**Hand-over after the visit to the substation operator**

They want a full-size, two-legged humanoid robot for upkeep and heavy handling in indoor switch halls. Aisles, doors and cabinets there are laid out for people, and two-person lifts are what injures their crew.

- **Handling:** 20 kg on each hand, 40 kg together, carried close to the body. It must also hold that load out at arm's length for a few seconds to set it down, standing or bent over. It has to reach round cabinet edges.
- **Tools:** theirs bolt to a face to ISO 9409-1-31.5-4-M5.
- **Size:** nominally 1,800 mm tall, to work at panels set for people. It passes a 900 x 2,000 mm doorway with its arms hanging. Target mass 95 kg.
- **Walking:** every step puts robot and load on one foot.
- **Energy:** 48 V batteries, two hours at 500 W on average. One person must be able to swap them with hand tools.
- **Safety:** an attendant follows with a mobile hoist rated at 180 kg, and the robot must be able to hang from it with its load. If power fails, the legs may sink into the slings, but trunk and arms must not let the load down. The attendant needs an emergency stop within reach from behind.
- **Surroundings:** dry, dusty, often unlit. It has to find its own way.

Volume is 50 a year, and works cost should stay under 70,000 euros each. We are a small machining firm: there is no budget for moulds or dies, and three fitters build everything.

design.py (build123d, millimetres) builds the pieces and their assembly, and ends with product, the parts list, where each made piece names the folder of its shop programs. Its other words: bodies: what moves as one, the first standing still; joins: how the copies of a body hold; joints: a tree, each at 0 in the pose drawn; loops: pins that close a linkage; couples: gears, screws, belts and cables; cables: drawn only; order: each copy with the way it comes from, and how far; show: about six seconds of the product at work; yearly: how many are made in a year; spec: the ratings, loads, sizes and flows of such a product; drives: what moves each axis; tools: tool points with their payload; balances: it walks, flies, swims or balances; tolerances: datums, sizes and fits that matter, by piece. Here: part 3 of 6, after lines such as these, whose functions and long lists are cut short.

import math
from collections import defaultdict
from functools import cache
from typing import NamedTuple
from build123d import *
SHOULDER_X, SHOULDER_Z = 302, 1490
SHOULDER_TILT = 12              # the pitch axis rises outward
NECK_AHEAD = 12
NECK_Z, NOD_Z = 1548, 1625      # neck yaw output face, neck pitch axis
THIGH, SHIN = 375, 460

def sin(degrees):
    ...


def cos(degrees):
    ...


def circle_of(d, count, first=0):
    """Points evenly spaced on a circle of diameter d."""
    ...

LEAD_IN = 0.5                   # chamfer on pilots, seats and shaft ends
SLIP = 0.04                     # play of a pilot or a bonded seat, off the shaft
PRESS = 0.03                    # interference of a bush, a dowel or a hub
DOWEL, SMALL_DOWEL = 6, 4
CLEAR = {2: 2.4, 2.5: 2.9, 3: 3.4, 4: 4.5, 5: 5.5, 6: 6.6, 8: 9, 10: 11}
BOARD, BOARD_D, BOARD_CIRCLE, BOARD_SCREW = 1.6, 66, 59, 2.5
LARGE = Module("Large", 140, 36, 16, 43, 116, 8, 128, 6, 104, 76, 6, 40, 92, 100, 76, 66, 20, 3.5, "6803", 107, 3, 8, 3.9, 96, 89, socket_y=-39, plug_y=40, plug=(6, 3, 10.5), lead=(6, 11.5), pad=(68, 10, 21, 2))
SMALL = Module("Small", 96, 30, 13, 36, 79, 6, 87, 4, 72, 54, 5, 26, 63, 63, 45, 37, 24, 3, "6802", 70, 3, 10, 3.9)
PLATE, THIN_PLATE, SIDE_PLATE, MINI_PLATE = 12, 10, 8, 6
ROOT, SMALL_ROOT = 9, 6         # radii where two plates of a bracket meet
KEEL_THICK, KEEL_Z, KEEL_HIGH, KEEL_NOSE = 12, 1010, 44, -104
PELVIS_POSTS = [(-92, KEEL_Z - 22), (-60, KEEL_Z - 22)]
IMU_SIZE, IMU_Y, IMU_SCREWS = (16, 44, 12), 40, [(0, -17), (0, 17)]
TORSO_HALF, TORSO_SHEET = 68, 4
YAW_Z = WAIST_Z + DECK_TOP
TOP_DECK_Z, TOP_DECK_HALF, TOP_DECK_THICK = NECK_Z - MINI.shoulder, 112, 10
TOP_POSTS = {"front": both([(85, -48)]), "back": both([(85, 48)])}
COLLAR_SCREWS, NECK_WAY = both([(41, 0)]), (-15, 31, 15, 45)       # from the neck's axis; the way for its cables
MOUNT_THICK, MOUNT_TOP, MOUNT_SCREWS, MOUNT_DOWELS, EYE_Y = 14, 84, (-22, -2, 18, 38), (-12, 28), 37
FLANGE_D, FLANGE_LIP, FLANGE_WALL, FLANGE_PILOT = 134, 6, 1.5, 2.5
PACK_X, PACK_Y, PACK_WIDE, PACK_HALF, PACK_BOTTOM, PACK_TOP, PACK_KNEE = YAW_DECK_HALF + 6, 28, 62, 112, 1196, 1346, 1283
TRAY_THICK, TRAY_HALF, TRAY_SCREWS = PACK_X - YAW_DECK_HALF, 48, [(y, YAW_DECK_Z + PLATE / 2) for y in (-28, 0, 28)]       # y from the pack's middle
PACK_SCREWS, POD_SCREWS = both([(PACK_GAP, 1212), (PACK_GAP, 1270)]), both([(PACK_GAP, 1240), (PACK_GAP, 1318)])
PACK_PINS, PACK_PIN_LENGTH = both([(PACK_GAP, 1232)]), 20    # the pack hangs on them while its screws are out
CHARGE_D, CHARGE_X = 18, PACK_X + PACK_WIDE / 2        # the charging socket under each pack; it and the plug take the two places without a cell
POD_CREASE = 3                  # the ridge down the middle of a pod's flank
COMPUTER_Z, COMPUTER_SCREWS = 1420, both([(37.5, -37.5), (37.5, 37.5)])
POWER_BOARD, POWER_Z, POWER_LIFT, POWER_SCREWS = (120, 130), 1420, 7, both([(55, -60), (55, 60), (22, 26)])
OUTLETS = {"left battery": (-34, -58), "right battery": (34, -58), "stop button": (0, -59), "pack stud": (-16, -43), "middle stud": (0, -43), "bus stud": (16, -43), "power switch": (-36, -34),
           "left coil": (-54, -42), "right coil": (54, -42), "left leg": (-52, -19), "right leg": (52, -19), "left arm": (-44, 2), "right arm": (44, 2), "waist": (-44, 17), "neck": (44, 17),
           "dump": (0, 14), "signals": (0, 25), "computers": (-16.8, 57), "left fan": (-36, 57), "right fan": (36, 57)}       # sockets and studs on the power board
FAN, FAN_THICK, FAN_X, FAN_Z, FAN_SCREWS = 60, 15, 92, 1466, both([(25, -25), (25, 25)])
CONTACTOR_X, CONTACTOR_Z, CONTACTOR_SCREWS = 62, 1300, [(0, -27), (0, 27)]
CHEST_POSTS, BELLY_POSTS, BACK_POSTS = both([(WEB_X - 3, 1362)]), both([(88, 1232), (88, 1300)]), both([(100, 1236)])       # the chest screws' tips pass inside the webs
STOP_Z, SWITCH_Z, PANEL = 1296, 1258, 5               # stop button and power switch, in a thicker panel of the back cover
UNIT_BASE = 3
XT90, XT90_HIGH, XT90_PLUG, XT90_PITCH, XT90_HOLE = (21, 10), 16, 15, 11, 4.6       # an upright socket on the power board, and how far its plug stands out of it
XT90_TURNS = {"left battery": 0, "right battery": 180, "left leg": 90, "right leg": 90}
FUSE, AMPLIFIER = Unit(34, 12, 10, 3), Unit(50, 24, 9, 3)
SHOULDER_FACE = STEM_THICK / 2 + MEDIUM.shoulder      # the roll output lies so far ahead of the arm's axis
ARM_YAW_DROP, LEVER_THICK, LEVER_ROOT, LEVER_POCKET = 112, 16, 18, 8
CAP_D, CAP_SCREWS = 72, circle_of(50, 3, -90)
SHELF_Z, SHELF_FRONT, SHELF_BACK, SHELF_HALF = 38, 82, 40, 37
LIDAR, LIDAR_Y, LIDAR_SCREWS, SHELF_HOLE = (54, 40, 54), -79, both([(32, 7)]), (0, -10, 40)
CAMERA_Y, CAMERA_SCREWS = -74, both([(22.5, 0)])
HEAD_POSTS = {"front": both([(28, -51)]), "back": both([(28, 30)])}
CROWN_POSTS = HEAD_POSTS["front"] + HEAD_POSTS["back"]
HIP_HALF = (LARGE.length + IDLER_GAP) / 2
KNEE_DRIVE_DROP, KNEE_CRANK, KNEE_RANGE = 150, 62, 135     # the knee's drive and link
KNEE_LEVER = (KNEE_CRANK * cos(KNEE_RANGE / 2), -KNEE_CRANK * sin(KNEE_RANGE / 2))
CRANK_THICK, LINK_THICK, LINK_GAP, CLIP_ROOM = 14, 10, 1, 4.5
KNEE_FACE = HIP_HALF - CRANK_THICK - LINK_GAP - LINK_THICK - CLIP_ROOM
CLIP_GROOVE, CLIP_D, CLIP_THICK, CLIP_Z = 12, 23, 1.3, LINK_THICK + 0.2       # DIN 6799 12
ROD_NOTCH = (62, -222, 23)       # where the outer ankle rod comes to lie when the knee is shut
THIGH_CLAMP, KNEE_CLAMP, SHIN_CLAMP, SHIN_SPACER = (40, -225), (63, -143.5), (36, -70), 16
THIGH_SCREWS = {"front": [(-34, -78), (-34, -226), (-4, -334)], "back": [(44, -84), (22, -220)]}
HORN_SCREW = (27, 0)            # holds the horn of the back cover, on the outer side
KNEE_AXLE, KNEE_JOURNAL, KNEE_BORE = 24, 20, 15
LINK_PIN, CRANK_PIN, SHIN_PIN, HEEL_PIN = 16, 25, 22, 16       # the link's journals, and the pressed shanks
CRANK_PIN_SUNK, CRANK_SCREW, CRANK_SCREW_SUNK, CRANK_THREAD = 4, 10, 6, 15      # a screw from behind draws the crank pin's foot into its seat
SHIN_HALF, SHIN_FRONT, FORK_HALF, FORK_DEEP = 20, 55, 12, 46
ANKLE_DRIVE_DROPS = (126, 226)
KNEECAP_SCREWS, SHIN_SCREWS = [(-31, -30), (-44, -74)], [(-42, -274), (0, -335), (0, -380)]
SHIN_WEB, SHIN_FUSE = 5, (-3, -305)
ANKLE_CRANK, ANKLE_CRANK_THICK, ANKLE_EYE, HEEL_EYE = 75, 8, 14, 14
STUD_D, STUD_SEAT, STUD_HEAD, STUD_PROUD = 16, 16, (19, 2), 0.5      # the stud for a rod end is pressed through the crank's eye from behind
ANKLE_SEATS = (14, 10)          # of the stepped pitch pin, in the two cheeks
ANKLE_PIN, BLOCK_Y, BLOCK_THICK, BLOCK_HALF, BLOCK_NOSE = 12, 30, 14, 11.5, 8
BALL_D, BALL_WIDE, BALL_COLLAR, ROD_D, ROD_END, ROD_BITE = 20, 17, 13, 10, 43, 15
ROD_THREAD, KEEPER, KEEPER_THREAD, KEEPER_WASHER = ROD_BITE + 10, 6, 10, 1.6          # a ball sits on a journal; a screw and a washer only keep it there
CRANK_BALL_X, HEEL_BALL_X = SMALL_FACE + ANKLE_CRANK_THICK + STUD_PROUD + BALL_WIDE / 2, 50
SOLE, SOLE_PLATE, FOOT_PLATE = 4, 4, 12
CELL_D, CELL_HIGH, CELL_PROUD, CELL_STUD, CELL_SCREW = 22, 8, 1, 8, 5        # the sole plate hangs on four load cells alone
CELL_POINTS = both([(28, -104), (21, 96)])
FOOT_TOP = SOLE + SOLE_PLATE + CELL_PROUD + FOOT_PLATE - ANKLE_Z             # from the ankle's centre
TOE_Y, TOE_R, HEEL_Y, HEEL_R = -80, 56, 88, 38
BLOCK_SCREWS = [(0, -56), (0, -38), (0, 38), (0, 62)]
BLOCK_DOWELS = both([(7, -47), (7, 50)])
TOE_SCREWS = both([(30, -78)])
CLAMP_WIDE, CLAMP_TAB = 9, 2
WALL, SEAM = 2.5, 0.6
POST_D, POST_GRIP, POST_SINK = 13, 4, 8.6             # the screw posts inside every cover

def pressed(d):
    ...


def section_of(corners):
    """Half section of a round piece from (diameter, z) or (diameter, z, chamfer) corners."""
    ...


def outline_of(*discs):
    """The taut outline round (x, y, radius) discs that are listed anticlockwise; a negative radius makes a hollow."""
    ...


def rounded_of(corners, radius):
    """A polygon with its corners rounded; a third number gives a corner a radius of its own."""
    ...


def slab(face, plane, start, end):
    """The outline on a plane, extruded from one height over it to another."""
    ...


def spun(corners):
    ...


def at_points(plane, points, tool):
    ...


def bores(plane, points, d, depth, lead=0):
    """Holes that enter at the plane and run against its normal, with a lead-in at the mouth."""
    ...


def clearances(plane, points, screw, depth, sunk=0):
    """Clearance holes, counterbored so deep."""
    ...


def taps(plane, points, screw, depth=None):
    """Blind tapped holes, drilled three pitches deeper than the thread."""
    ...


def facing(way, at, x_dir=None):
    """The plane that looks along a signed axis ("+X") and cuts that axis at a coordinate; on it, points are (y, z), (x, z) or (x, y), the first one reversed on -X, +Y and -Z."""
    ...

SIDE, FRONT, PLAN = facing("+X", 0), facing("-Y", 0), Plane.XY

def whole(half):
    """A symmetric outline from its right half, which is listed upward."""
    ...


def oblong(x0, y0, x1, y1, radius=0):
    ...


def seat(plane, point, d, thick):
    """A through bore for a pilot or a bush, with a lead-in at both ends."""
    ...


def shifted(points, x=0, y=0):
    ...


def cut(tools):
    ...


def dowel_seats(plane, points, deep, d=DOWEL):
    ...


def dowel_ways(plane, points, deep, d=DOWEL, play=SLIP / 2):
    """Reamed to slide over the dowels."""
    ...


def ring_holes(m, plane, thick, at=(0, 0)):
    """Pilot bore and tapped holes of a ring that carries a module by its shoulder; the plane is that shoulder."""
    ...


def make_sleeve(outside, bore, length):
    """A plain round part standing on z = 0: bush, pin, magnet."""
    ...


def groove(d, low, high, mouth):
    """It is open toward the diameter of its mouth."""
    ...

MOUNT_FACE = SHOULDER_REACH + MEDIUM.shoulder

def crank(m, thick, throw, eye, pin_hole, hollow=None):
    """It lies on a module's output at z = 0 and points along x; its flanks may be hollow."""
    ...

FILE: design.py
@cache
def make_knee_crank():
    foot = bores(facing("+Z", CRANK_THICK), [(KNEE_CRANK, 0)], CRANK_PIN, CRANK_PIN_SUNK, LEAD_IN)
    return crank(LARGE, CRANK_THICK, KNEE_CRANK, 17.5, foot + clearances(facing("-Z", 0), [(-KNEE_CRANK, 0)], CRANK_SCREW, CRANK_THICK, CRANK_SCREW_SUNK), (54.4, 36.8, 20))


@cache
def make_knee_link():
    length = THIGH - KNEE_DRIVE_DROP
    with BuildPart() as part:
        add(slab(outline_of((0, 0, 14), (27, -35, -24), (length - 27, -35, -24), (length, 0, 14), (length - 27, 35, -24), (27, 35, -24)), PLAN, 0, LINK_THICK))
        cut([hole for x in (0, length) for hole in seat(facing("+Z", LINK_THICK), (x, 0), LINK_PIN + 2, LINK_THICK)])
    return part.part


def link_journal():
    """The link runs on it from z = 0."""
    journal, end = LINK_PIN - SLIP, LINK_THICK + CLIP_ROOM - 0.3
    return [(journal, 0), (journal, end, 0.3), (0, end)]


LINK_X = KNEE_FACE + CRANK_THICK + LINK_GAP


CLIP_SLOT = (CLIP_GROOVE, CLIP_Z, CLIP_Z + CLIP_THICK + 0.05)


@cache
def make_clip():
    """DIN 6799; its mouth opens along -x."""
    with BuildPart() as part:
        revolve(section_of([(CLIP_GROOVE, 0), (CLIP_D, 0), (CLIP_D, CLIP_THICK), (CLIP_GROOVE, CLIP_THICK)]), Axis.Z)
        cut([slab(oblong(-CLIP_D, -5.2, 0, 5.2), PLAN, 0, CLIP_THICK)])
    return part.part


def crank_pin_section():
    foot = -LINK_GAP - CRANK_PIN_SUNK
    return [(0, foot), (CRANK_PIN + PRESS, foot, LEAD_IN), (CRANK_PIN + PRESS, 0, 0.3), *link_journal()]


@cache
def make_crank_pin():
    with BuildPart() as part:
        revolve(section_of(crank_pin_section()), Axis.Z)
        cut(groove(*CLIP_SLOT, CLIP_D) + taps(facing("-Z", -LINK_GAP - CRANK_PIN_SUNK), [(0, 0)], CRANK_SCREW, CRANK_THREAD))
    return part.part


def shin_pin_section():
    collar, end = SHIN_HALF - LINK_X, -SHIN_HALF - LINK_X
    return [(0, collar - 4), (KNEE_BORE, collar - 4), (KNEE_BORE, end), (pressed(SHIN_PIN), end, LEAD_IN), (pressed(SHIN_PIN), collar), (SHIN_PIN + 4, collar), (SHIN_PIN + 4, 0), *link_journal()]


@cache
def make_shin_pin():
    with BuildPart() as part:
        revolve(section_of(shin_pin_section()), Axis.Z)
        cut(groove(*CLIP_SLOT, CLIP_D))
    return part.part


BUSH_FLANGE = 1


def knee_axle_section():
    shoulder, end, journal = HIP_HALF - BUSH_FLANGE - 0.1, HIP_HALF + SIDE_PLATE - 0.5, KNEE_JOURNAL - SLIP
    return [(KNEE_BORE, -end), (journal, -end, LEAD_IN), (journal, -shoulder), (KNEE_AXLE + 4, -shoulder, LEAD_IN), (KNEE_AXLE + 4, -SHIN_HALF), (pressed(KNEE_AXLE), -SHIN_HALF), (pressed(KNEE_AXLE), SHIN_HALF),
            (KNEE_AXLE - 0.5, SHIN_HALF + 1), (KNEE_AXLE - 0.5, shoulder, 0.3), (journal, shoulder), (journal, end, LEAD_IN), (KNEE_BORE, end)]


@cache
def make_knee_axle():
    with BuildPart() as part:
        revolve(section_of(knee_axle_section()), Axis.Z)
    return part.part


@cache
def make_flanged_bush(bore, outside, flange, length):
    """The underside of its flange is z = 0."""
    with BuildPart() as part:
        revolve(section_of([(bore, BUSH_FLANGE), (flange, BUSH_FLANGE), (flange, 0), (outside + PRESS, 0), (outside + PRESS, -length), (bore, -length)]), Axis.Z)
    return part.part


# ================================================================ Shin, ankle and foot
@cache
def make_shin():
    """Origin: the middle of the knee axis (x)."""
    upper, lower = (-drop for drop in ANKLE_DRIVE_DROPS)
    ring, face, threads = SMALL.d / 2, facing("+X", SHIN_HALF), [*KNEECAP_SCREWS, *SHIN_SCREWS, SHIN_CLAMP]
    outline = outline_of((0, 0, 22), (-31, -30, 6), (10 - SHIN_FRONT, -78, 10), (14 - SHIN_FRONT, lower - 46, 14), (-118, -378, -100), (0, -SHIN, 15), (218, -378, -200), (0, lower, ring), (0, upper, ring), (*KNEE_LEVER, 18))
    drive_room = rounded_of([(-ring - 1.5, upper + ring + 1.5, ring), (-ring - 1.5, lower - ring - 1.5, ring), (70, lower - ring - 1.5), (70, upper + ring + 1.5)], 0)
    pockets = [outline_of((-36, -288, 7), (-21, -321, 7), (14, -321, 7), (22, -287, 7)), outline_of((-11, -349, 7), (-8, -362, 7), (8, -362, 7), (10, -349, 7)), outline_of((-14, -30, 7), (-34, -54, 7), (-30, -68, 7), (-6, -66, 7), (0, -30, 7))]
    with BuildPart() as part:
        add(slab(outline, SIDE, -SHIN_HALF, SHIN_HALF))
        cut([slab(drive_room, SIDE, s * PLATE / 2, s * SHIN_HALF) for s in (1, -1)] + [slab(p, SIDE, s * SHIN_WEB / 2, s * SHIN_HALF) for p in pockets for s in (1, -1)])
        cut([slab(oblong(-FORK_HALF, -SHIN - 30, FORK_HALF, FORK_DEEP - SHIN, ROOT), FRONT, -40, 40)])
        cut([hole for z in (upper, lower) for hole in ring_holes(SMALL, facing("+X", PLATE / 2), PLATE, (0, z))])
        cut(seat(face, (0, 0), KNEE_AXLE, 2 * SHIN_HALF) + seat(face, KNEE_LEVER, SHIN_PIN, 2 * SHIN_HALF))
        cut([hole for side, d in zip((face, facing("-X", -SHIN_HALF)), ANKLE_SEATS) for hole in bores(side, [(0, -SHIN)], d, SHIN_HALF, LEAD_IN)])
        cut(bores(facing("+X", SHIN_WEB / 2), shifted(FUSE.screws, *SHIN_FUSE), FUSE.screw, SHIN_WEB))
        cut(taps(face, threads, 4) + taps(facing("-X", -SHIN_HALF), [(-y, z) for y, z in threads], 4))
    return part.part


@cache
def make_ankle_crank():
    """Its eye is deepened backward, beside the reducer's case."""
    top, eye = facing("+Z", ANKLE_CRANK_THICK), (ANKLE_CRANK, 0)
    with BuildPart() as part:
        add(crank(SMALL, ANKLE_CRANK_THICK, ANKLE_CRANK, ANKLE_EYE, seat(top, eye, STUD_D, STUD_SEAT)))
        add(bores(PLAN, [eye], 2 * ANKLE_EYE, STUD_SEAT - ANKLE_CRANK_THICK))
        cut(seat(top, eye, STUD_D, STUD_SEAT))
    return part.part


def ball_journal(shoulder, way=1):
    """For a rod end's ball, from its shoulder outward; it ends short of the washer."""
    journal, end = ROD_D - SLIP / 2, shoulder + way * (BALL_WIDE - 0.5)
    return [(journal, shoulder, 0.4), (journal, end, LEAD_IN), (0, end)]


def ankle_stud_section():
    """z = 0 is the shoulder for the ball."""
    (head, thick), under = STUD_HEAD, -STUD_PROUD - STUD_SEAT
    return [(0, under - thick), (head, under - thick, LEAD_IN), (head, under), (pressed(STUD_D), under), (pressed(STUD_D), 0, LEAD_IN), *ball_journal(0)]


@cache
def make_ankle_stud():
    with BuildPart() as part:
        revolve(section_of(ankle_stud_section()), Axis.Z)
        cut(taps(facing("+Z", BALL_WIDE - 0.5), [(0, 0)], KEEPER, KEEPER_THREAD))
    return part.part


def ankle_pin_section():
    """Pressed into both cheeks; the cross runs on its middle."""
    (head, tip), journal = map(pressed, ANKLE_SEATS), ANKLE_PIN - SLIP
    return [(0, -SHIN_HALF), (tip, -SHIN_HALF, LEAD_IN), (tip, -FORK_HALF), (journal, -FORK_HALF, 0.3), (journal, FORK_HALF), (head, FORK_HALF, LEAD_IN), (head, SHIN_HALF, LEAD_IN), (0, SHIN_HALF)]


@cache
def make_ankle_pin():
    with BuildPart() as part:
        revolve(section_of(ankle_pin_section()), Axis.Z)
    return part.part


BLOCK_DOWEL_LENGTH = 20


def block_holes(k):
    """Under the instep block (0) or the heel block (1)."""
    under = facing("-Z", FOOT_TOP)
    return taps(under, BLOCK_SCREWS[2 * k:2 * k + 2], 6) + dowel_seats(under, BLOCK_DOWELS[2 * k:2 * k + 2], BLOCK_DOWEL_LENGTH - FOOT_PLATE + 1, SMALL_DOWEL)


CROSS_HALF = FORK_HALF - BUSH_FLANGE - 0.1


def cross_section():
    shoulder, end, journal = BLOCK_Y - BUSH_FLANGE - 0.1, BLOCK_Y + BLOCK_THICK - 2, ANKLE_PIN - SLIP
    half = [(0, end), (journal, end, LEAD_IN), (journal, shoulder), (18, shoulder), (18, 19), (30, 11)]
    return half + [(c[0], -c[1], *c[2:]) for c in reversed(half)]


@cache
def make_ankle_cross():
    """Its trunnions (z) are the roll axis; the pitch pin passes along x."""
    with BuildPart() as part:
        revolve(section_of(cross_section()), Axis.Z)
        cut([slab(oblong(-20, -20, 20, 20), SIDE, s * CROSS_HALF, s * 20) for s in (1, -1)])
        cut(seat(facing("+X", CROSS_HALF), (0, 0), ANKLE_PIN + 2, 2 * CROSS_HALF))
    return part.part


@cache
def make_instep_block():
    """Origin: the ankle's centre. The tongue is the stop for the shin."""
    front = -BLOCK_Y - BLOCK_THICK
    corners = [(-BLOCK_Y, FOOT_TOP), (-BLOCK_Y, 12, 2), (front, 12, 4), (front - 14, -12, 10), (-100, -14, 2), (-100, -20, 2), (front - 12, -26, 7), (front - 22, FOOT_TOP)]
    with BuildPart() as part:
        add(slab(rounded_of(corners, 0), SIDE, -BLOCK_HALF, BLOCK_HALF))
        cut(bores(facing("+Y", -BLOCK_Y), [(0, 0)], ANKLE_PIN + 2, 30, LEAD_IN) + block_holes(0))
    return part.part


@cache
def make_heel_block():
    """Origin: the ankle's centre. Its nose is round on top, so that it rolls within the shin's fork with the toe down."""
    corners = [(BLOCK_Y, FOOT_TOP), (72, FOOT_TOP), (68, FOOT_TOP + 26, 6), (54, -24, 7), (ANKLE_CRANK + HEEL_EYE, -HEEL_EYE, 12), (ANKLE_CRANK + HEEL_EYE, HEEL_EYE, 13), (BLOCK_Y, 12, 2)]
    with BuildPart() as part:
        add(slab(rounded_of(corners, 0), SIDE, -BLOCK_HALF, BLOCK_HALF))
        cut([slab(oblong(-20, 0, 20, 20) - Face(Wire.make_circle(BLOCK_HALF)), facing("+Y", BLOCK_Y), 0, BLOCK_NOSE)])
        cut(bores(facing("-Y", BLOCK_Y), [(0, 0)], ANKLE_PIN + 2, BLOCK_THICK + 3, LEAD_IN) + block_holes(1))
        cut(seat(facing("+X", BLOCK_HALF), (ANKLE_CRANK, 0), HEEL_PIN, 2 * BLOCK_HALF))
    return part.part


HEEL_SHOULDER = HEEL_BALL_X - BALL_WIDE / 2
HEEL_SHAFT_HALF = HEEL_SHOULDER + BALL_WIDE - 0.5


def heel_shaft_section():
    collar, shoulder = HEEL_PIN + 3, BALL_COLLAR + 1
    return [*ball_journal(-HEEL_SHOULDER, -1)[::-1], (shoulder, -HEEL_SHOULDER, 0.3), (collar, -BLOCK_HALF - 4), (collar, -BLOCK_HALF), (pressed(HEEL_PIN), -BLOCK_HALF), (pressed(HEEL_PIN), BLOCK_HALF),
            (shoulder, HEEL_SHOULDER, 0.3), *ball_journal(HEEL_SHOULDER)]


@cache
def make_heel_shaft():
    with BuildPart() as part:
        revolve(section_of(heel_shaft_section()), Axis.Z)
        cut(taps(facing("+Z", HEEL_SHAFT_HALF), [(0, 0)], KEEPER, KEEPER_THREAD) + taps(facing("-Z", -HEEL_SHAFT_HALF), [(0, 0)], KEEPER, KEEPER_THREAD))
    return part.part


def rod_centres(drop):
    return round(math.hypot(SHIN - drop, CRANK_BALL_X - HEEL_BALL_X))


def rod_length(drop):
    return rod_centres(drop) - 2 * (ROD_END - ROD_BITE)


def make_long_ankle_rod():
    return make_sleeve(ROD_D, 0, rod_length(ANKLE_DRIVE_DROPS[0]))


def make_short_ankle_rod():
    return make_sleeve(ROD_D, 0, rod_length(ANKLE_DRIVE_DROPS[1]))


@cache
def make_rod_end():
    """The ball's centre is the origin, its bore runs along x and the shank along +z."""
    with BuildPart() as part:
        with BuildSketch(SIDE):
            Circle(14)
        extrude(amount=4, both=True)
        revolve(section_of([(0, 11), (7.6, 11), (7.6, 15), (15, 24), (15, ROD_END), (0, ROD_END)]), Axis.Z)
        Sphere(BALL_D / 2 + 0.03, mode=Mode.SUBTRACT)
        cut(bores(facing("+Z", ROD_END), [(0, 0)], ROD_D, ROD_BITE + 2))
    return part.part


@cache
def make_rod_ball():
    """With its two spacer collars, along z."""
    with BuildPart() as part:
        Sphere(BALL_D / 2)
        Box(2 * BALL_D, 2 * BALL_D, BALL_WIDE, mode=Mode.INTERSECT)
        Cylinder(BALL_COLLAR / 2, BALL_WIDE)
        cut(seat(facing("+Z", BALL_WIDE / 2), (0, 0), ROD_D, BALL_WIDE))
    return part.part


@cache
def make_thin_nut(d):
    """ISO 4035."""
    with BuildPart() as part:
        with BuildSketch():
            RegularPolygon({8: 13, 10: 16}[d] / 2, 6, major_radius=False)
            Circle(d / 2, mode=Mode.SUBTRACT)
        extrude(amount=d / 2)
    return part.part


def foot_outline(inset=0):
    return outline_of((0, TOE_Y, TOE_R - inset), (18, -52, 36 - inset), (133, 22, -100 - inset), (0, HEEL_Y, HEEL_R - inset), (-133, 22, -100 - inset), (-18, -52, 36 - inset))


FOOT_POCKET, TOE_POCKET = [(14, -68), (50, -68), (46, -38), (28, 8), (28, 78), (14, 78)], (-13, -126, 13, -70)
STUD_TOP = CELL_PROUD + FOOT_PLATE + 6


@cache
def make_foot_plate():
    """Its underside is z = 0; x and y count from the ankle."""
    under, top = facing("-Z", 0), facing("+Z", FOOT_PLATE)
    pockets = [rounded_of([(s * x, y) for x, y in FOOT_POCKET][::s], 6) for s in (1, -1)] + [oblong(*TOE_POCKET, 6)]
    with BuildPart() as part:
        add(slab(foot_outline(), PLAN, 0, FOOT_PLATE))
        cut([slab(pocket, PLAN, 0, FOOT_PLATE - 4) for pocket in pockets])
        cut(clearances(under, BLOCK_SCREWS, 6, FOOT_PLATE, 6.5) + dowel_ways(under, BLOCK_DOWELS, FOOT_PLATE, SMALL_DOWEL))
        cut(bores(under, CELL_POINTS, CELL_D + 1, CELL_HIGH - CELL_PROUD) + clearances(under, CELL_POINTS, CELL_STUD, FOOT_PLATE))
        cut(bores(top, TOE_SCREWS, 4, FOOT_PLATE) + taps(top, [(0, y) for y, _ in AMPLIFIER.screws], AMPLIFIER.screw, 2 * AMPLIFIER.screw))
    return part.part


@cache
def make_load_cell():
    """Its button is z = 0; its cable leaves through the stud."""
    with BuildPart() as part:
        revolve(section_of([(0, 0), (CELL_D / 2, 0), (CELL_D / 2, CELL_PROUD), (CELL_D, CELL_PROUD), (CELL_D, CELL_HIGH), (CELL_STUD, CELL_HIGH), (CELL_STUD, STUD_TOP, LEAD_IN), (0, STUD_TOP)]), Axis.Z)
        cut(bores(facing("-Z", 0), [(0, 0)], CELL_SCREW, CELL_HIGH))
    return part.part


@cache
def make_sole_plate():
    with BuildPart() as part:
        extrude(foot_outline(0.5), SOLE_PLATE, dir=(0, 0, 1))
        cut(clearances(facing("+Z", SOLE_PLATE), CELL_POINTS, CELL_SCREW, SOLE_PLATE))
    return part.part


@cache
def make_sole():
    with BuildPart() as part:
        extrude(foot_outline(1), SOLE, dir=(0, 0, 1))
        cut(bores(facing("+Z", SOLE), CELL_POINTS, 11, SOLE))
    return part.part


# ================================================================ Bought units of torso and head
def pack_outline(grow=0):
    outer = PACK_X + PACK_WIDE + grow
    return [(PACK_X, PACK_BOTTOM - grow), (outer, PACK_BOTTOM - grow), (outer, PACK_TOP + grow), (outer - 24 - grow, PACK_TOP + grow), (PACK_X, PACK_KNEE)]


@cache
def make_battery():
    outer = facing("+X", PACK_X + PACK_WIDE)
    with BuildPart() as part:
        add(slab(rounded_of(pack_outline(), 4), FRONT, -PACK_HALF, PACK_HALF))
        cut(clearances(outer, PACK_SCREWS, 5, PACK_WIDE, PACK_WIDE - 10) + bores(outer, POD_SCREWS, 4, 10))
        cut(bores(facing("-Z", PACK_BOTTOM), [(-CHARGE_X, 0)], CHARGE_D - 4, 10) + bores(facing("-X", PACK_X), PACK_PINS, DOWEL + 0.2, PACK_PIN_LENGTH - TRAY_THICK + 1, LEAD_IN))
    return part.part


@cache
def make_computer(deep):
    """Its base is z = 0; fins on top."""
    with BuildPart() as part:
        add(slab(oblong(-55, -55, 55, 55, 6), PLAN, 0, deep))
        cut([slab(oblong(x - 2, -56, x + 2, 56), PLAN, deep - 10, deep) for x in range(-42, 43, 7)])
        cut(bores(facing("-Z", 0), COMPUTER_SCREWS, 4, 8))
    return part.part


@cache
def make_fan():
    with BuildPart() as part:
        add(slab(oblong(-FAN / 2, -FAN / 2, FAN / 2, FAN / 2, 4), PLAN, 0, FAN_THICK))
        cut(bores(facing("+Z", FAN_THICK), [(0, 0)], FAN - 3, FAN_THICK) + clearances(facing("+Z", FAN_THICK), FAN_SCREWS, 4, FAN_THICK))
        add(spun([(0, 0), (24, 0), (24, FAN_THICK - 1), (0, FAN_THICK - 1)]))
        with Locations((0, 0, 1)), PolarLocations(FAN / 4 + 3, 4):
            Box(FAN / 2 - 8, 3, 2)
        with Locations((0, 0, 8.5)), PolarLocations(19, 7):
            Box(16, 12, 1, rotation=(40, 0, 0))
    return part.part


@cache
def make_contactor():
    with BuildPart() as part:
        add(slab(outline_of((0, -27, 6), (0, 0, 20), (0, 27, 6), (0, 0, 20)), PLAN, 0, 4))
        Cylinder(19, 36, align=(Align.CENTER, Align.CENTER, Align.MIN))
        with Locations((-9, 0, 36), (9, 0, 36)):
            Cylinder(4, 6, align=(Align.CENTER, Align.CENTER, Align.MIN))
        cut(clearances(facing("+Z", 4), CONTACTOR_SCREWS, 4, 4))
    return part.part


@cache
def make_stop_button():
    """22 mm panel unit; the panel's outer face is z = 0."""
    with BuildPart() as part:
        revolve(section_of([(0, 22), (34, 22, 3), (34, 12), (20, 10), (20, 4), (30, 4), (30, 0), (22, 0), (22, -28), (0, -28)]), Axis.Z)
    return part.part


@cache
def make_power_switch():
    """22 mm panel unit, with a flat button."""
    with BuildPart() as part:
        revolve(section_of([(0, 3), (18, 3, 0.5), (18, 2), (25, 2, 1), (25, 0), (22, 0), (22, -28), (0, -28)]), Axis.Z)
    return part.part


def clamp_loop(d):
    """The middle of the loop, from the screw."""
    return d / 2 + 8, d / 2 + 1.5


@cache
def make_cable_clamp(d):
    """Its screw is the z axis; the cable runs along y, beside it on +x."""
    half, loop = CLAMP_WIDE / 2, clamp_loop(d)
    with BuildPart() as part:
        add([slab(oblong(-4.5, 0, loop[0], CLAMP_TAB), FRONT, -half, half), slab(Pos(*loop) * Face(Wire.make_circle(d / 2 + 1.2)), FRONT, -half, half)])
        cut(bores(facing("-Y", -half), [loop], d + 0.4, CLAMP_WIDE) + clearances(facing("+Z", CLAMP_TAB), [(0, 0)], 4, CLAMP_TAB))
    return part.part


@cache
def make_unit(u):
    body = u.length / 2 - 2 * u.screw - 1
    with BuildPart() as part:
        add([slab(oblong(-u.length / 2, -u.wide / 2, u.length / 2, u.wide / 2, 2), PLAN, 0, UNIT_BASE), slab(oblong(-body, -u.wide / 2, body, u.wide / 2, 1), PLAN, UNIT_BASE, u.high)])
        cut(clearances(facing("+Z", UNIT_BASE), u.screws, u.screw, UNIT_BASE))
    return part.part


def power_pins():
    """Of the four XT90 sockets."""
    return [p for name, turn in XT90_TURNS.items() for p in shifted(circle_of(XT90_PITCH, 2, turn), *OUTLETS[name])]


def xt90_outline(grow=0):
    """Its two cut corners are the key."""
    x, y = (v / 2 + grow for v in XT90)
    return rounded_of([(-x, 3 - y), (3 - x, -y), (x, -y), (x, y), (3 - x, y), (-x, y - 3)], 0)


@cache
def make_power_socket():
    """It stands on the board at z = 0."""
    with BuildPart() as part:
        extrude(xt90_outline(), XT90_HIGH, dir=(0, 0, 1))
        cut([slab(xt90_outline(-1), PLAN, 4, XT90_HIGH)])
        add(bores(PLAN, circle_of(XT90_PITCH, 2), XT90_HOLE - 0.2, BOARD + 1.5))
    return part.part


@cache
def make_power_plug():
    """As it sits in its socket."""
    with BuildPart() as part:
        add([slab(xt90_outline(-1.05), PLAN, 4.5, XT90_HIGH), slab(xt90_outline(0.5), PLAN, XT90_HIGH, XT90_HIGH + XT90_PLUG)])
    return part.part


@cache
def make_power_board():
    with BuildPart() as part:
        add(slab(oblong(-POWER_BOARD[0] / 2, -POWER_BOARD[1] / 2, POWER_BOARD[0] / 2, POWER_BOARD[1] / 2), PLAN, 0, BOARD))
        cut(bores(facing("+Z", BOARD), POWER_SCREWS, 3.2, BOARD) + bores(facing("+Z", BOARD), power_pins(), XT90_HOLE, BOARD))
    return part.part


@cache
def make_imu():
    with BuildPart() as part:
        Box(*IMU_SIZE, align=(Align.CENTER, Align.CENTER, Align.MIN))
        cut(clearances(facing("+Z", IMU_SIZE[2]), IMU_SCREWS, 3, IMU_SIZE[2]))
    return part.part


@cache
def make_lifting_eye():
    """DIN 580 M8; its ring stands in the x-z plane."""
    with BuildPart() as part:
        revolve(section_of([(0, -13), (8, -13), (8, 0), (20, 0), (20, 3), (13, 7), (0, 7)]), Axis.Z)
        with Locations((0, 0, 20)):
            Torus(15, 3.6, rotation=(90, 0, 0))
    return part.part


@cache
def make_lidar():
    """It stands on z = 0, and looks along -y through its window."""
    wide, deep, high = LIDAR
    x, y = LIDAR_SCREWS[0]
    with BuildPart() as part:
        add([slab(oblong(-wide / 2, -deep / 2, wide / 2, deep / 2, 4), PLAN, 0, high), slab(oblong(-x - 4, y - 5, x + 4, y + 5, 3), PLAN, 0, UNIT_BASE)])
        cut([slab(oblong(-21, 18, 21, high - 6, 3), FRONT, deep / 2 - 1, deep / 2)] + clearances(facing("+Z", UNIT_BASE), LIDAR_SCREWS, 3, UNIT_BASE))
    return part.part


@cache
def make_camera():
    """Its top is z = 0; it looks along -y."""
    with BuildPart() as part:
        add(slab(oblong(-45, -25, 45, 0, 9), FRONT, -12.5, 12.5))
        cut(bores(facing("-Y", -12.5), [(x, -12.5) for x in (-32, -17, 5, 32)], 10, 1.5) + bores(PLAN, CAMERA_SCREWS, 3, 6))
    return part.part


# ================================================================ Covers
def posts(plane, points, grip=POST_GRIP, reach=120):
    """Screw posts that stand on the plane: (what they fill of a cover's room, their holes)."""
    hole = [(0, -1), (CLEAR[4], -1), (CLEAR[4], grip), (POST_SINK, grip), (POST_SINK, reach), (0, reach)]
    return at_points(plane, points, spun([(0, 0), (POST_D, 0), (POST_D, reach), (0, reach)])), at_points(plane, points, spun(hole))


def side_posts(points, x):
    """Posts on both flanks of a limb, at (y, z) points."""
    left, right = posts(facing("+X", x), points), posts(facing("-X", -x), [(-y, z) for y, z in points])
    return left[0] + right[0], left[1] + right[1]


def inset(corners, by):
    """An anticlockwise polygon moved inward."""
    moved = []
    for before, here, after in zip(corners[-1:] + corners[:-1], corners, corners[1:] + corners[:1]):
        u, v = ((Vector(*b[:2]) - Vector(*a[:2])).normalized() for a, b in ((before, here), (here, after)))
        shift = Vector(-u.Y - v.Y, u.X + v.X) * (by / (1 + u.dot(v)))
        moved.append((here[0] + shift.X, here[1] + shift.Y))
    return moved


def bevelled(corners, radius, steps, plane, wall=0):
    """A ruled body over one outline: steps are (height over the plane, inset)."""
    return Solid.make_loft([(plane.offset(h) * rounded_of(inset(corners, by + wall), max(radius - wall, 1))).outer_wire() for h, by in steps], ruled=True)


def faceted(rows, wall=0, radius=14, ruled=False):
    """A limb's body along z through eight-sided sections: rows are (z, half width, front, back, half width of the front face, depth of its bevel)."""
    wires = []
    for k, (z, half, front, back, flat, bevel) in enumerate(rows):
        lean = max(math.hypot(1, max(abs(rows[j][i] - rows[k][i]) for i in (1, 2)) / (rows[j][0] - z)) for j in (k - 1, k + 1) if 0 <= j < len(rows)) if ruled else 1
        corners = whole([(flat, front), (half, front + bevel), (half, back - 0.45 * bevel), (half - 0.4 * bevel, back)])
        wires.append((PLAN.offset(z) * rounded_of(inset(corners, wall * lean), max(radius - wall, 1))).outer_wire())
    return Solid.make_loft(wires, ruled=ruled)


def beyond_line(points, plane=SIDE, span=(-300, 300), radius=0):
    """What a cover is trimmed by: an outline drawn right through it."""
    return slab(rounded_of(points, radius), plane, *span)


# ---------------------------------------------------------------- Chest, belly and back; x and y from the torso's middle
CHEST = whole([(88, 1318), (171, 1438), (150, 1541), (70, 1549)])
CHEST_CROWN = [(1300, 123), (1390, 124), (1480, 115), (1570, 92)]      # z, and how far the crease stands ahead
FURROW = [(22, 3.2), (20, 3), (15, 1.8), (6, -2)]       # at the same heights: half its width 3 ahead of the crease, and its depth
ARCH_TOP, ARCH_R = 1342, 380
BELLY = whole([(68, 1180), (101, 1208), (101, 1360)])
BACK_OUTLINE = whole([(118, 1210), (118, 1362), *CHEST[1:4]])
BACK_DEEP, COLLAR_D, UNDERARM_Z = 158, 98, 1396        # the back has room for the power plugs and a bend of three diameters in their cables
NOD_RADIUS = 112
OUTSIDE = TORSO_HALF + TORSO_SHEET


def arch(grow):
    return slab(Pos(0, ARCH_TOP - ARCH_R) * Face(Wire.make_circle(ARCH_R + grow)), FRONT, -10, 200)


def chest_crown(wall):
    """Two shallow curves that meet in the crease down the middle."""
    wires = []
    for z, ahead in CHEST_CROWN:
        tip = wall - ahead
        flanks = [Edge.make_three_point_arc((s * 200, tip + 30, z), (s * 100, tip + 10, z), (0, tip, z)) for s in (1, -1)]
        wires.append(Wire([*flanks, *Wire.make_polygon([(-200, tip + 30, z), (-200, 20, z), (200, 20, z), (200, tip + 30, z)], close=False).edges()]))
    return Solid.make_loft(wires)


def furrow(wall):
    """Down the middle of the chest; it runs out toward the neck."""
    return Solid.make_loft([Wire.make_polygon([(-half, wall - ahead - 3, z), (0, wall - ahead + deep, z), (half, wall - ahead - 3, z)]) for (z, ahead), (half, deep) in zip(CHEST_CROWN, FURROW)])


def neck_dish(grow):
    """The hollow round the neck in which the chin nods."""
    return Solid.make_sphere(NOD_RADIUS + grow, Plane((0, -NECK_AHEAD, NOD_Z)))


def shoulder_openings():
    """For the pitch flanges, the lifting eyes and the neck."""
    half = (COLLAR_D + SEAM) / 2
    tools = bores(facing("+Z", 1600), [(0, -NECK_AHEAD)], 2 * half, 100) + [slab(oblong(-half, -NECK_AHEAD, half, 0), PLAN, 1500, 1600)]
    for s in (1, -1):
        axis = Pos(s * SHOULDER_X, 0, SHOULDER_Z) * Rot(0, -s * SHOULDER_TILT, 0) * Rot(0, 0, 90 - s * 90) * Pos(-MOUNT_FACE, 0, 0)
        tools += [t.moved(axis) for t in bores(facing("+X", 40), [(0, 0)], FLANGE_D + 2, 66) + [slab(oblong(-MOUNT_THICK - 13, -EYE_Y - 22, 14, EYE_Y + 22, 6), PLAN, 58, 110), slab(oblong(-MOUNT_THICK - 1, -TORSO_HALF, 2, TORSO_HALF), PLAN, -42, 0)]]
    return tools

@cache
def make_chest_cover():
    steps = [(SEAM / 2, 0), (OUTSIDE + 4, 0), (OUTSIDE + 20, 3), (135, 30)]
    fill, holes = zip(posts(facing("-Y", -OUTSIDE), CHEST_POSTS), posts(facing("+Z", TOP_DECK_Z), TOP_POSTS["front"]))
    room = ((bevelled(CHEST, 16, [(-2, 0), *steps[1:]], FRONT, WALL) & chest_crown(WALL)) - arch(WALL)).cut(*sum(fill, []), neck_dish(WALL), furrow(WALL))
    with BuildPart() as part:
        add((bevelled(CHEST, 16, steps, FRONT) & chest_crown(0)) - arch(0))
        cut([room, furrow(0), neck_dish(0)])
        cut([*shoulder_openings(), beyond_line([(-OUTSIDE - 1, 1200), (5, 1200), (5, UNDERARM_Z + 30), (-OUTSIDE - 1, UNDERARM_Z + 30)])])
        add(at_points(facing("-Y", -OUTSIDE), CHEST_POSTS, spun([(0, 0), (POST_D - 2, 0), (POST_D - 2, 2), (0, 2)])))
        cut(sum(holes, []))
    return part.part


@cache
def make_belly_cover():
    steps = [(OUTSIDE + 1, 0), (OUTSIDE + 14, 0), (OUTSIDE + 29, 9), (OUTSIDE + 34, 16)]
    fill, holes = posts(facing("-Y", -OUTSIDE), BELLY_POSTS)
    room = bevelled(BELLY, 12, [(OUTSIDE - 1, 0), steps[1], (steps[2][0] - 1, 9), (steps[3][0] - WALL, 14)], FRONT, WALL)
    with BuildPart() as part:
        add(bevelled(BELLY, 12, steps, FRONT) & arch(-SEAM))
        cut([room])
        add([p & bevelled(BELLY, 12, [(OUTSIDE, 0), *steps[1:]], FRONT, 1) for p in fill])
        cut([*holes, *bores(facing("+Z", YAW_Z + 3), [(0, 0)], 184, 40)])
    return part.part


@cache
def make_back_cover():
    plane = facing("+Y", 0)
    steps = [(SEAM / 2, 0), (OUTSIDE + 22, 0), (OUTSIDE + 44, 10), (BACK_DEEP, 30)]
    fill, holes = zip(posts(facing("+Y", OUTSIDE), BACK_POSTS), posts(facing("+Z", TOP_DECK_Z), TOP_POSTS["back"]))
    room = bevelled(BACK_OUTLINE, 16, [(-2, 0), steps[1], (steps[2][0] - 1, 10), (BACK_DEEP - WALL, 29)], plane, WALL).cut(*sum(fill, []), neck_dish(WALL))
    vents = [slab(oblong(s * (FAN_X - 4) - 22, z - 2, s * (FAN_X - 4) + 22, z + 2, 1.9), plane, BACK_DEEP - 10, BACK_DEEP + 1) for s in (1, -1) for z in range(FAN_Z - 24, FAN_Z + 25, 8)]
    with BuildPart() as part:
        add(bevelled(BACK_OUTLINE, 16, steps, plane))
        cut([room, neck_dish(0)])
        add(slab(oblong(-48, SWITCH_Z - 18, 48, STOP_Z + 50, 12), plane, BACK_DEEP - PANEL, BACK_DEEP - 1))
        cut([beyond_line([(-5, 1150), (OUTSIDE, 1150), (OUTSIDE, UNDERARM_Z + 30), (-5, UNDERARM_Z + 30)])])
        cut(shoulder_openings())
        cut([*sum(holes, []), *vents, *bores(facing("+Y", BACK_DEEP), [(0, STOP_Z), (0, SWITCH_Z)], 22.3, PANEL)])
    return part.part


@cache
def make_pod_cover():
    """Over the left battery; turned about z it fits the right one."""
    grow = WALL + 1
    outline, flank = pack_outline(grow), PACK_X + PACK_WIDE + grow
    ridge = [(x + POD_CREASE * (x == flank), z) for x, z in outline]
    sections = [(-PACK_HALF - grow - 4, inset(outline, 6)), (-PACK_HALF, outline), (0, ridge), (PACK_HALF, outline), (PACK_HALF + grow + 4, inset(outline, 6))]
    outer = facing("+X", PACK_X + PACK_WIDE)
    room = slab(rounded_of([(PACK_X - 5, PACK_BOTTOM - 0.6), (PACK_X + PACK_WIDE + 0.6, PACK_BOTTOM - 0.6), (PACK_X + PACK_WIDE + 0.6, PACK_TOP + 0.6), (PACK_X - 5, PACK_TOP + 0.6)], 3), FRONT, -PACK_HALF - 1.5, PACK_HALF + 1.5)
    hollow = slab(rounded_of([(PACK_X + PACK_WIDE, -PACK_HALF), (flank - WALL, -PACK_HALF), (flank - WALL + POD_CREASE, 0), (flank - WALL, PACK_HALF), (PACK_X + PACK_WIDE, PACK_HALF)], 0), PLAN, PACK_BOTTOM + 4, PACK_TOP - 4)
    with BuildPart() as part:
        add(Solid.make_loft([(FRONT.offset(h) * rounded_of(corners, 7)).outer_wire() for h, corners in sections], ruled=True))
        cut([room, hollow, slab(rounded_of(inset(outline, 6 + WALL), 4), FRONT, -PACK_HALF - grow - 4 + WALL, PACK_HALF + grow + 4 - WALL)])
        add(at_points(outer, POD_SCREWS, spun([(0, 0), (POST_D, 0), (POST_D, grow), (0, grow)])))
        cut(bores(outer.offset(grow + POD_CREASE), POD_SCREWS, POST_SINK, POD_CREASE) + clearances(outer.offset(grow), POD_SCREWS, 4, grow) + bores(facing("-Z", PACK_BOTTOM - grow), [(-CHARGE_X, 0)], CHARGE_D, grow))
    return part.part


PELVIS_ROWS = [(966, 27, -100, -36, 16, 10), (1014, 37, -125, -34, 26, 14), (1040, 50, -127, -34, 36, 14), (1064, 102, -127, -34, 50, 20), (1094, 105, -127, -34, 52, 20), (1112, 99, -111, -34, 50, 12)]


@cache
def make_pelvis_cover():
    under = KEEL_Z - KEEL_HIGH / 2
    fill, holes = posts(facing("-Z", under), [(0, y) for y, _ in PELVIS_POSTS])
    first, last = PELVIS_ROWS[0], PELVIS_ROWS[-1]
    room = faceted([(first[0] + WALL, *first[1:]), *PELVIS_ROWS[1:-1], (last[0] - WALL, *last[1:])], WALL, 9, True).cut(*fill)
    with BuildPart() as part:
        add(faceted(PELVIS_ROWS, 0, 9, True))
        cut([room])
        cut([beyond_line([(-50, 940), (0, 940), (0, 1130), (-89, 1130), (-89, 1022), (-50, 1000)]), *holes])
    return part.part


# ---------------------------------------------------------------- Shoulder; from the roll axis
SHOULDER_FRONT, SHOULDER_SKIRT, CAP_THICK = SHOULDER_FACE + LEVER_THICK + 8, 36, 2.5


def shield_outline(by):
    return outline_of((0, 30, 42 - by), (-22, 2, 52 - by), (-31, -92, 10 - min(by, 7)), (31, -92, 10 - min(by, 7)), (22, 2, 52 - by))


@cache
def make_shoulder_cover():
    back, lever = SHOULDER_FRONT - SHOULDER_SKIRT, SHOULDER_FACE + LEVER_THICK
    shell = lambda steps: Solid.make_loft([(FRONT.offset(h) * shield_outline(by)).outer_wire() for h, by in steps], ruled=True)
    with BuildPart() as part:
        add(shell([(back, 0), (SHOULDER_FRONT - 9, 0), (SHOULDER_FRONT - 3, 2), (SHOULDER_FRONT, 6)]))
        cut([shell([(back - 1, WALL), (SHOULDER_FRONT - 9, WALL), (SHOULDER_FRONT - WALL, 6.5)]), beyond_line([(-lever - 1, -130), (0, -130), (0, -90), (-lever - 1, -90)], span=(-36, 36)), beyond_line([(-lever - 1, -130), (0, -130), (0, -99), (-lever - 1, -99)])])
        add(at_points(FRONT.offset(SHOULDER_FRONT - 5.5), [(0, 0)], spun([(0, 0), (CAP_D + 7, 0), (CAP_D + 7, 3.5), (0, 3.5)])) + at_points(FRONT.offset(lever), CAP_SCREWS, spun([(0, 0), (8, 0), (8, 3), (0, 3)])))
        cut(bores(FRONT.offset(SHOULDER_FRONT), [(0, 0)], CAP_D + 2, CAP_THICK + 1, 1.5) + clearances(FRONT.offset(SHOULDER_FRONT), CAP_SCREWS, 4, SHOULDER_FRONT - lever))
    return part.part


@cache
def make_shoulder_cap():
    with BuildPart() as part:
        revolve(section_of([(0, 0), (CAP_D, 0), (CAP_D, CAP_THICK, 1), (0, CAP_THICK)]), Axis.Z)
        cut(clearances(facing("+Z", CAP_THICK), CAP_SCREWS, 4, CAP_THICK))
    return part.part


# ---------------------------------------------------------------- Thigh and shin
THIGH_ROWS = [(35, 69, -72, 66, 36, 32), (-55, 76, -78, 80, 43, 29), (-145, 79, -83, 90, 51, 26), (-235, 73, -75, 88, 39, 28), (-325, 65, -66, 74, 30, 28), (-415, 62, -56, 60, 26, 26)]
THIGH_BAND = (17, 0.8)          # half width and depth of the shallow band down the front
LOOP_NOTCH = (-30, -146)        # the back cover's inner corner is open from this x and down to this z, for the hip's cable loop
THIGH_BACK = [(120, 80), (-90, 80), (30, -110), (6, -234), (120, -262)]       # (y, z) round the back cover, which takes in the horn over the hip


def thigh_cover(half):
    fill, holes = side_posts(THIGH_SCREWS[half], HIP_HALF + SIDE_PLATE)
    other_half = beyond_line(THIGH_BACK, radius=16)
    if half == "back":
        horn_fill, horn_hole = posts(facing("+X", HIP_HALF + SIDE_PLATE), [HORN_SCREW])
        fill, holes = fill + horn_fill, holes + horn_hole
        other_half = beyond_line([(-200, -500), (200, -500), (200, 100), (-200, 100)]) - beyond_line(inset(THIGH_BACK, SEAM), radius=16 - SEAM)
        y, z, radius = ROD_NOTCH
        holes += [slab(outline_of((y, z, radius), (y, z - 40, radius), (y + 60, z + 40, radius + 8)), SIDE, HIP_HALF - 2, 100), slab(oblong(-120, LOOP_NOTCH[1], LOOP_NOTCH[0], 0, 12), FRONT, -120, -58)]
    else:
        wide, deep = THIGH_BAND
        holes += [Solid.make_loft([Wire.make_polygon([(x, front + y, z) for x, y in whole([(wide + 9, -2), (wide, deep)])]) for z, _, front, *_ in THIGH_ROWS])]
    top = beyond_line([(-120, -52), (-52, -50, 20), (-10, 26, 22), (28, 34, 26), (58, -62, 20), (120, -74), (120, 60), (-120, 60)], span=(0, 100))
    inner_top = beyond_line([(-120, -52), (-52, -50, 20), (-30, -60, 20), (120, -74), (120, 60), (-120, 60)], span=(-100, 0))
    bottom = beyond_line([(-120, -340), (-64, -352, 10), (-34, -388, 24), (14, -380, 36), (62, -300, 60), (77, -202, 6), (120, -202), (120, -440), (-120, -440)])
    notch = beyond_line([(-31, -320, 6), (-37, -420), (37, -420), (31, -320, 6)], FRONT, (0, 120))
    rows = [(THIGH_ROWS[0][0] + 1, *THIGH_ROWS[0][1:]), *THIGH_ROWS[1:-1], (THIGH_ROWS[-1][0] - 1, *THIGH_ROWS[-1][1:])]
    with BuildPart() as part:
        add(faceted(THIGH_ROWS))
        cut([faceted(rows, WALL).cut(*fill)])
        for tool in (other_half, top, inner_top, bottom, notch, holes):
            cut(tool)
    return part.part


@cache
def make_left_thigh_front_cover():
    return thigh_cover("front")


@cache
def make_left_thigh_back_cover():
    return thigh_cover("back")


@cache
def make_right_thigh_front_cover():
    return mirror(make_left_thigh_front_cover(), Plane.YZ)


@cache
def make_right_thigh_back_cover():
    return mirror(make_left_thigh_back_cover(), Plane.YZ)


KNEECAP_ROWS = [(14, 25, -54, 10, 13, 12), (-14, 30, -68, 10, 16, 16), (-62, 40, -68, 10, 20, 20), (-130, 33, -62, 10, 20, 12)]
SHIN_ROWS = [(-150, 50, -67, 80, 24, 28), (-232, 55, -65, 80, 28, 28), (-314, 46, -55, 80, 24, 24), (-396, 32, -34, 80, 17, 15)]


@cache
def make_kneecap():
    fill, holes = side_posts(KNEECAP_SCREWS, SHIN_HALF)
    rows = [(KNEECAP_ROWS[0][0] + 1, *KNEECAP_ROWS[0][1:]), *KNEECAP_ROWS[1:-1], (KNEECAP_ROWS[-1][0] - 1, *KNEECAP_ROWS[-1][1:])]
    with BuildPart() as part:
        add(faceted(KNEECAP_ROWS, 0, 8, True))
        cut([faceted(rows, WALL, 8, True).cut(*fill)])
        cut([beyond_line([(-44, 30), (-22, -26, 10), (-30, -74, 8), (-51, -104, 30), (-51, -150), (40, -150), (40, 30)]), *holes])
    return part.part


@cache
def make_shin_cover():
    fill, holes = side_posts(SHIN_SCREWS, SHIN_HALF)
    rows = [(SHIN_ROWS[0][0] + 1, *SHIN_ROWS[0][1:]), *SHIN_ROWS[1:-1], (SHIN_ROWS[-1][0] - 1, *SHIN_ROWS[-1][1:])]
    with BuildPart() as part:
        add(faceted(SHIN_ROWS, 0, 10))
        cut([faceted(rows, WALL, 10).cut(*fill)])
        cut([beyond_line([(-90, -140), (-90, -160), (-44, -162, 10), (-18, -182, 30), (6, -178, 8), (-2, -268, 14), (28, -300, 12), (24, -392, 10), (-90, -392), (-90, -410), (100, -410), (100, -140)]), *holes])
    return part.part


# ---------------------------------------------------------------- Smooth bodies: head and toe cap
def superellipse(z, half, front, back, n):
    """A section across z; n: 2 an ellipse, 3 full."""
    turns = [k * 15 for k in range(24)]
    bend = lambda v: math.copysign(abs(v) ** (2 / n), v) if abs(v) > 1e-9 else 0
    return Wire([Edge.make_spline([Vector(half * bend(sin(t)), (front + back) / 2 + (back - front) / 2 * bend(cos(t)), z) for t in turns], periodic=True, parameters=list(range(25)))])


def smooth(rows, wall=0):
    """A body along z through rows (z, half width, front, back, n); with a wall, the room inside it."""
    wires = []
    for k, (z, half, front, back, n) in enumerate(rows):
        a, b = rows[max(k - 1, 0)], rows[min(k + 1, len(rows) - 1)]
        slope = math.degrees(math.atan2(a[1] - b[1], b[0] - a[0]))
        wires.append(superellipse(z - wall * sin(slope), half - wall * cos(slope), front + wall * cos(slope), back - wall * cos(slope), n))
    return Solid.make_loft(wires)


def domed(row, high):
    """Rows that close a body over that height."""
    z, half, front, back, n = row
    return [(z + high * sin(t), half * cos(t), (front + back) / 2 - (back - front) / 2 * cos(t), (front + back) / 2 + (back - front) / 2 * cos(t), n - (n - 2) * t / 120) for t in (14, 28, 42, 56, 70, 84)]


# From the neck pitch axis
HEAD_ROWS = [(-66, 46, -78, 30, 2.5), (-46, 56, -94, 44, 2.5), (-26, 64, -101, 55, 2.5), (-6, 70, -104, 63, 2.5), (14, 76, -107, 70, 2.5), (34, 81, -109, 76, 2.5), (54, 85, -112, 81, 2.5), (74, 88, -115, 84, 2.5), (94, 89, -116, 85, 2.5)]
HEAD_ROWS += domed(HEAD_ROWS[-1], 70)
VISOR = whole([(33, -40), (59, 8), (76, 90), (64, 114)])
HEAD_SEAM = ((-6, -100), (-62, 130))                  # (y, z) at its two ends
CROWN_SEAM = ((-130, 116), (100, 128))
DISPLAY, DISPLAY_Z = (58, 48), -8
LUG_TOP = SHELF_Z + MINI_PLATE + POST_GRIP            # the crown's posts clamp the lugs of both shells


@cache
def head_skin():
    return smooth(HEAD_ROWS)


def visor_window(by):
    return slab(rounded_of(inset(VISOR, by), 18 - by), FRONT, 62, 200)


def crown_side(way):
    """All that lies above (1) or below (-1) the crown's seam."""
    (y0, z0), (y1, z1) = CROWN_SEAM
    return beyond_line([(y0, z0 - way * SEAM / 2), (y1, z1 - way * SEAM / 2), (y1, way * 200), (y0, way * 200)])


def head_shell(half):
    way, lug_z = 1 if half == "front" else -1, (SHELF_Z + MINI_PLATE, LUG_TOP)
    (y0, z0), (y1, z1) = HEAD_SEAM
    x, y = HEAD_POSTS[half][0]
    shelf = oblong(-120, y - 7, 120, y + 7) if half == "front" else oblong(-x - 7, y - 7, x + 7, 120, 4)
    with BuildPart() as part:
        add(head_skin())
        cut([smooth(HEAD_ROWS, WALL).cut(slab(shelf, PLAN, *lug_z))])
        cut([beyond_line([(y0 - way * SEAM / 2, z0), (way * 200, z0), (way * 200, z1), (y1 - way * SEAM / 2, z1)])])
        cut([crown_side(1)])
        cut([beyond_line([(-130, -55), (-66, -55, 20), (-10, -30, 30), (120, -6), (120, -100), (-130, -100)])])
        cut(clearances(facing("+Z", LUG_TOP), HEAD_POSTS[half], 4, POST_GRIP))
        if half == "front":
            cut([visor_window(0)])
    return part.part


@cache
def make_crown():
    fill, holes = posts(facing("+Z", LUG_TOP), CROWN_POSTS, reach=140)
    with BuildPart() as part:
        add(head_skin())
        cut([smooth(HEAD_ROWS, WALL).cut(*fill)])
        cut([crown_side(-1)])
        add(at_points(facing("+Z", LUG_TOP), CROWN_POSTS, spun([(0, 0), (POST_D - 1, 0), (POST_D - 1, 90), (0, 90)])))
        cut(holes)
    return part.part


@cache
def make_face_shell():
    return head_shell("front")


@cache
def make_skull_shell():
    return head_shell("back")


def display_body(grow):
    return slab(oblong(-DISPLAY[0] / 2 - grow, DISPLAY_Z - DISPLAY[1] / 2 - grow, DISPLAY[0] / 2 + grow, DISPLAY_Z + DISPLAY[1] / 2 + grow, 5 + grow), FRONT, 87, 120 if grow else 102)


@cache
def make_visor():
    with BuildPart() as part:
        add(head_skin() & visor_window(0.1))
        cut([smooth(HEAD_ROWS, WALL)])
        cut([display_body(0.1)])
    return part.part


@cache
def make_display():
    with BuildPart() as part:
        add(display_body(0))
    return part.part


COLLAR_TOP, COLLAR_OVAL = 60, (35.5, -33.5, 48, 2.2)    # half width, front, back, fullness
CHIN_NOTCH = (12, 34)           # half width and foot of the notch under the chin


@cache
def make_neck_collar():
    """It stands on the top deck, round the neck yaw axis."""
    rows = [(z, *COLLAR_OVAL) for z in (1, COLLAR_TOP + 10)]
    with BuildPart() as part:
        revolve(section_of([(0, 0), (COLLAR_D, 0), (COLLAR_D, POST_GRIP), (0, POST_GRIP)]), Axis.Z)
        add(smooth(rows))
        cut([smooth([(z, *COLLAR_OVAL) for z in (-1, COLLAR_TOP + 11)], WALL)])
        cut([beyond_line([(-60, COLLAR_TOP - 18), (0, COLLAR_TOP - 4, 60), (60, COLLAR_TOP), (60, 100), (-60, 100)])])
        cut(clearances(facing("+Z", POST_GRIP), COLLAR_SCREWS, 4, POST_GRIP) + [slab(oblong(-CHIN_NOTCH[0], CHIN_NOTCH[1], CHIN_NOTCH[0], COLLAR_TOP + 20, 7), FRONT, 0, 60)])
    return part.part


@cache
def make_toe_cap():
    """Its rim stands on z = 0; x and y count from the ankle."""
    base = (0, TOE_R - 3, TOE_Y - TOE_R + 3, 10, 2.4)
    rows = [(-4, *base[1:]), base, *domed(base, 30)]
    fill, holes = posts(PLAN, TOE_SCREWS)
    with BuildPart() as part:
        add(smooth(rows))
        cut([smooth(rows, WALL).cut(*fill)])
        cut([beyond_line([(-200, -10), (50, -10), (50, 60), (-62, 60), (-54, 0), (-200, 0)]), beyond_line([(-14, -69, 4), (14, -69, 4), (14, 0), (-14, 0)], PLAN)])
        cut([*holes, *[slab(oblong(-20, y - 3, 20, y + 3, 2.9), PLAN, 10, 60) for y in (-104, -88)]])
    return part.part


# ================================================================ Parts list, joints and order of assembly
places, bodies = defaultdict(list), defaultdict(list)
pieces, shapes = {}, {}
joins, joints, couples, loops, drives, cables = [], [], [], [], [], []
sockets, clamps, motors = {}, {}, {}

ALUMINIUM, STRONG, STEEL = "aluminium 6061-T6", "aluminium 7075-T6", "alloy steel 42CrMo4"
BRIGHT, BLUE_GREY = "#d5d8de anodised aluminium", "#6f7ca6 paint"


def made(name, make, material, finish=BRIGHT, folder=None):
    pieces[name], shapes[name] = {"folder": folder or name.lower().replace(" ", "_"), "material": material, "finish": finish}, make


def bought(name, make, what, **more):
    pieces[name], shapes[name] = {"bought": what, **more}, make
    return name
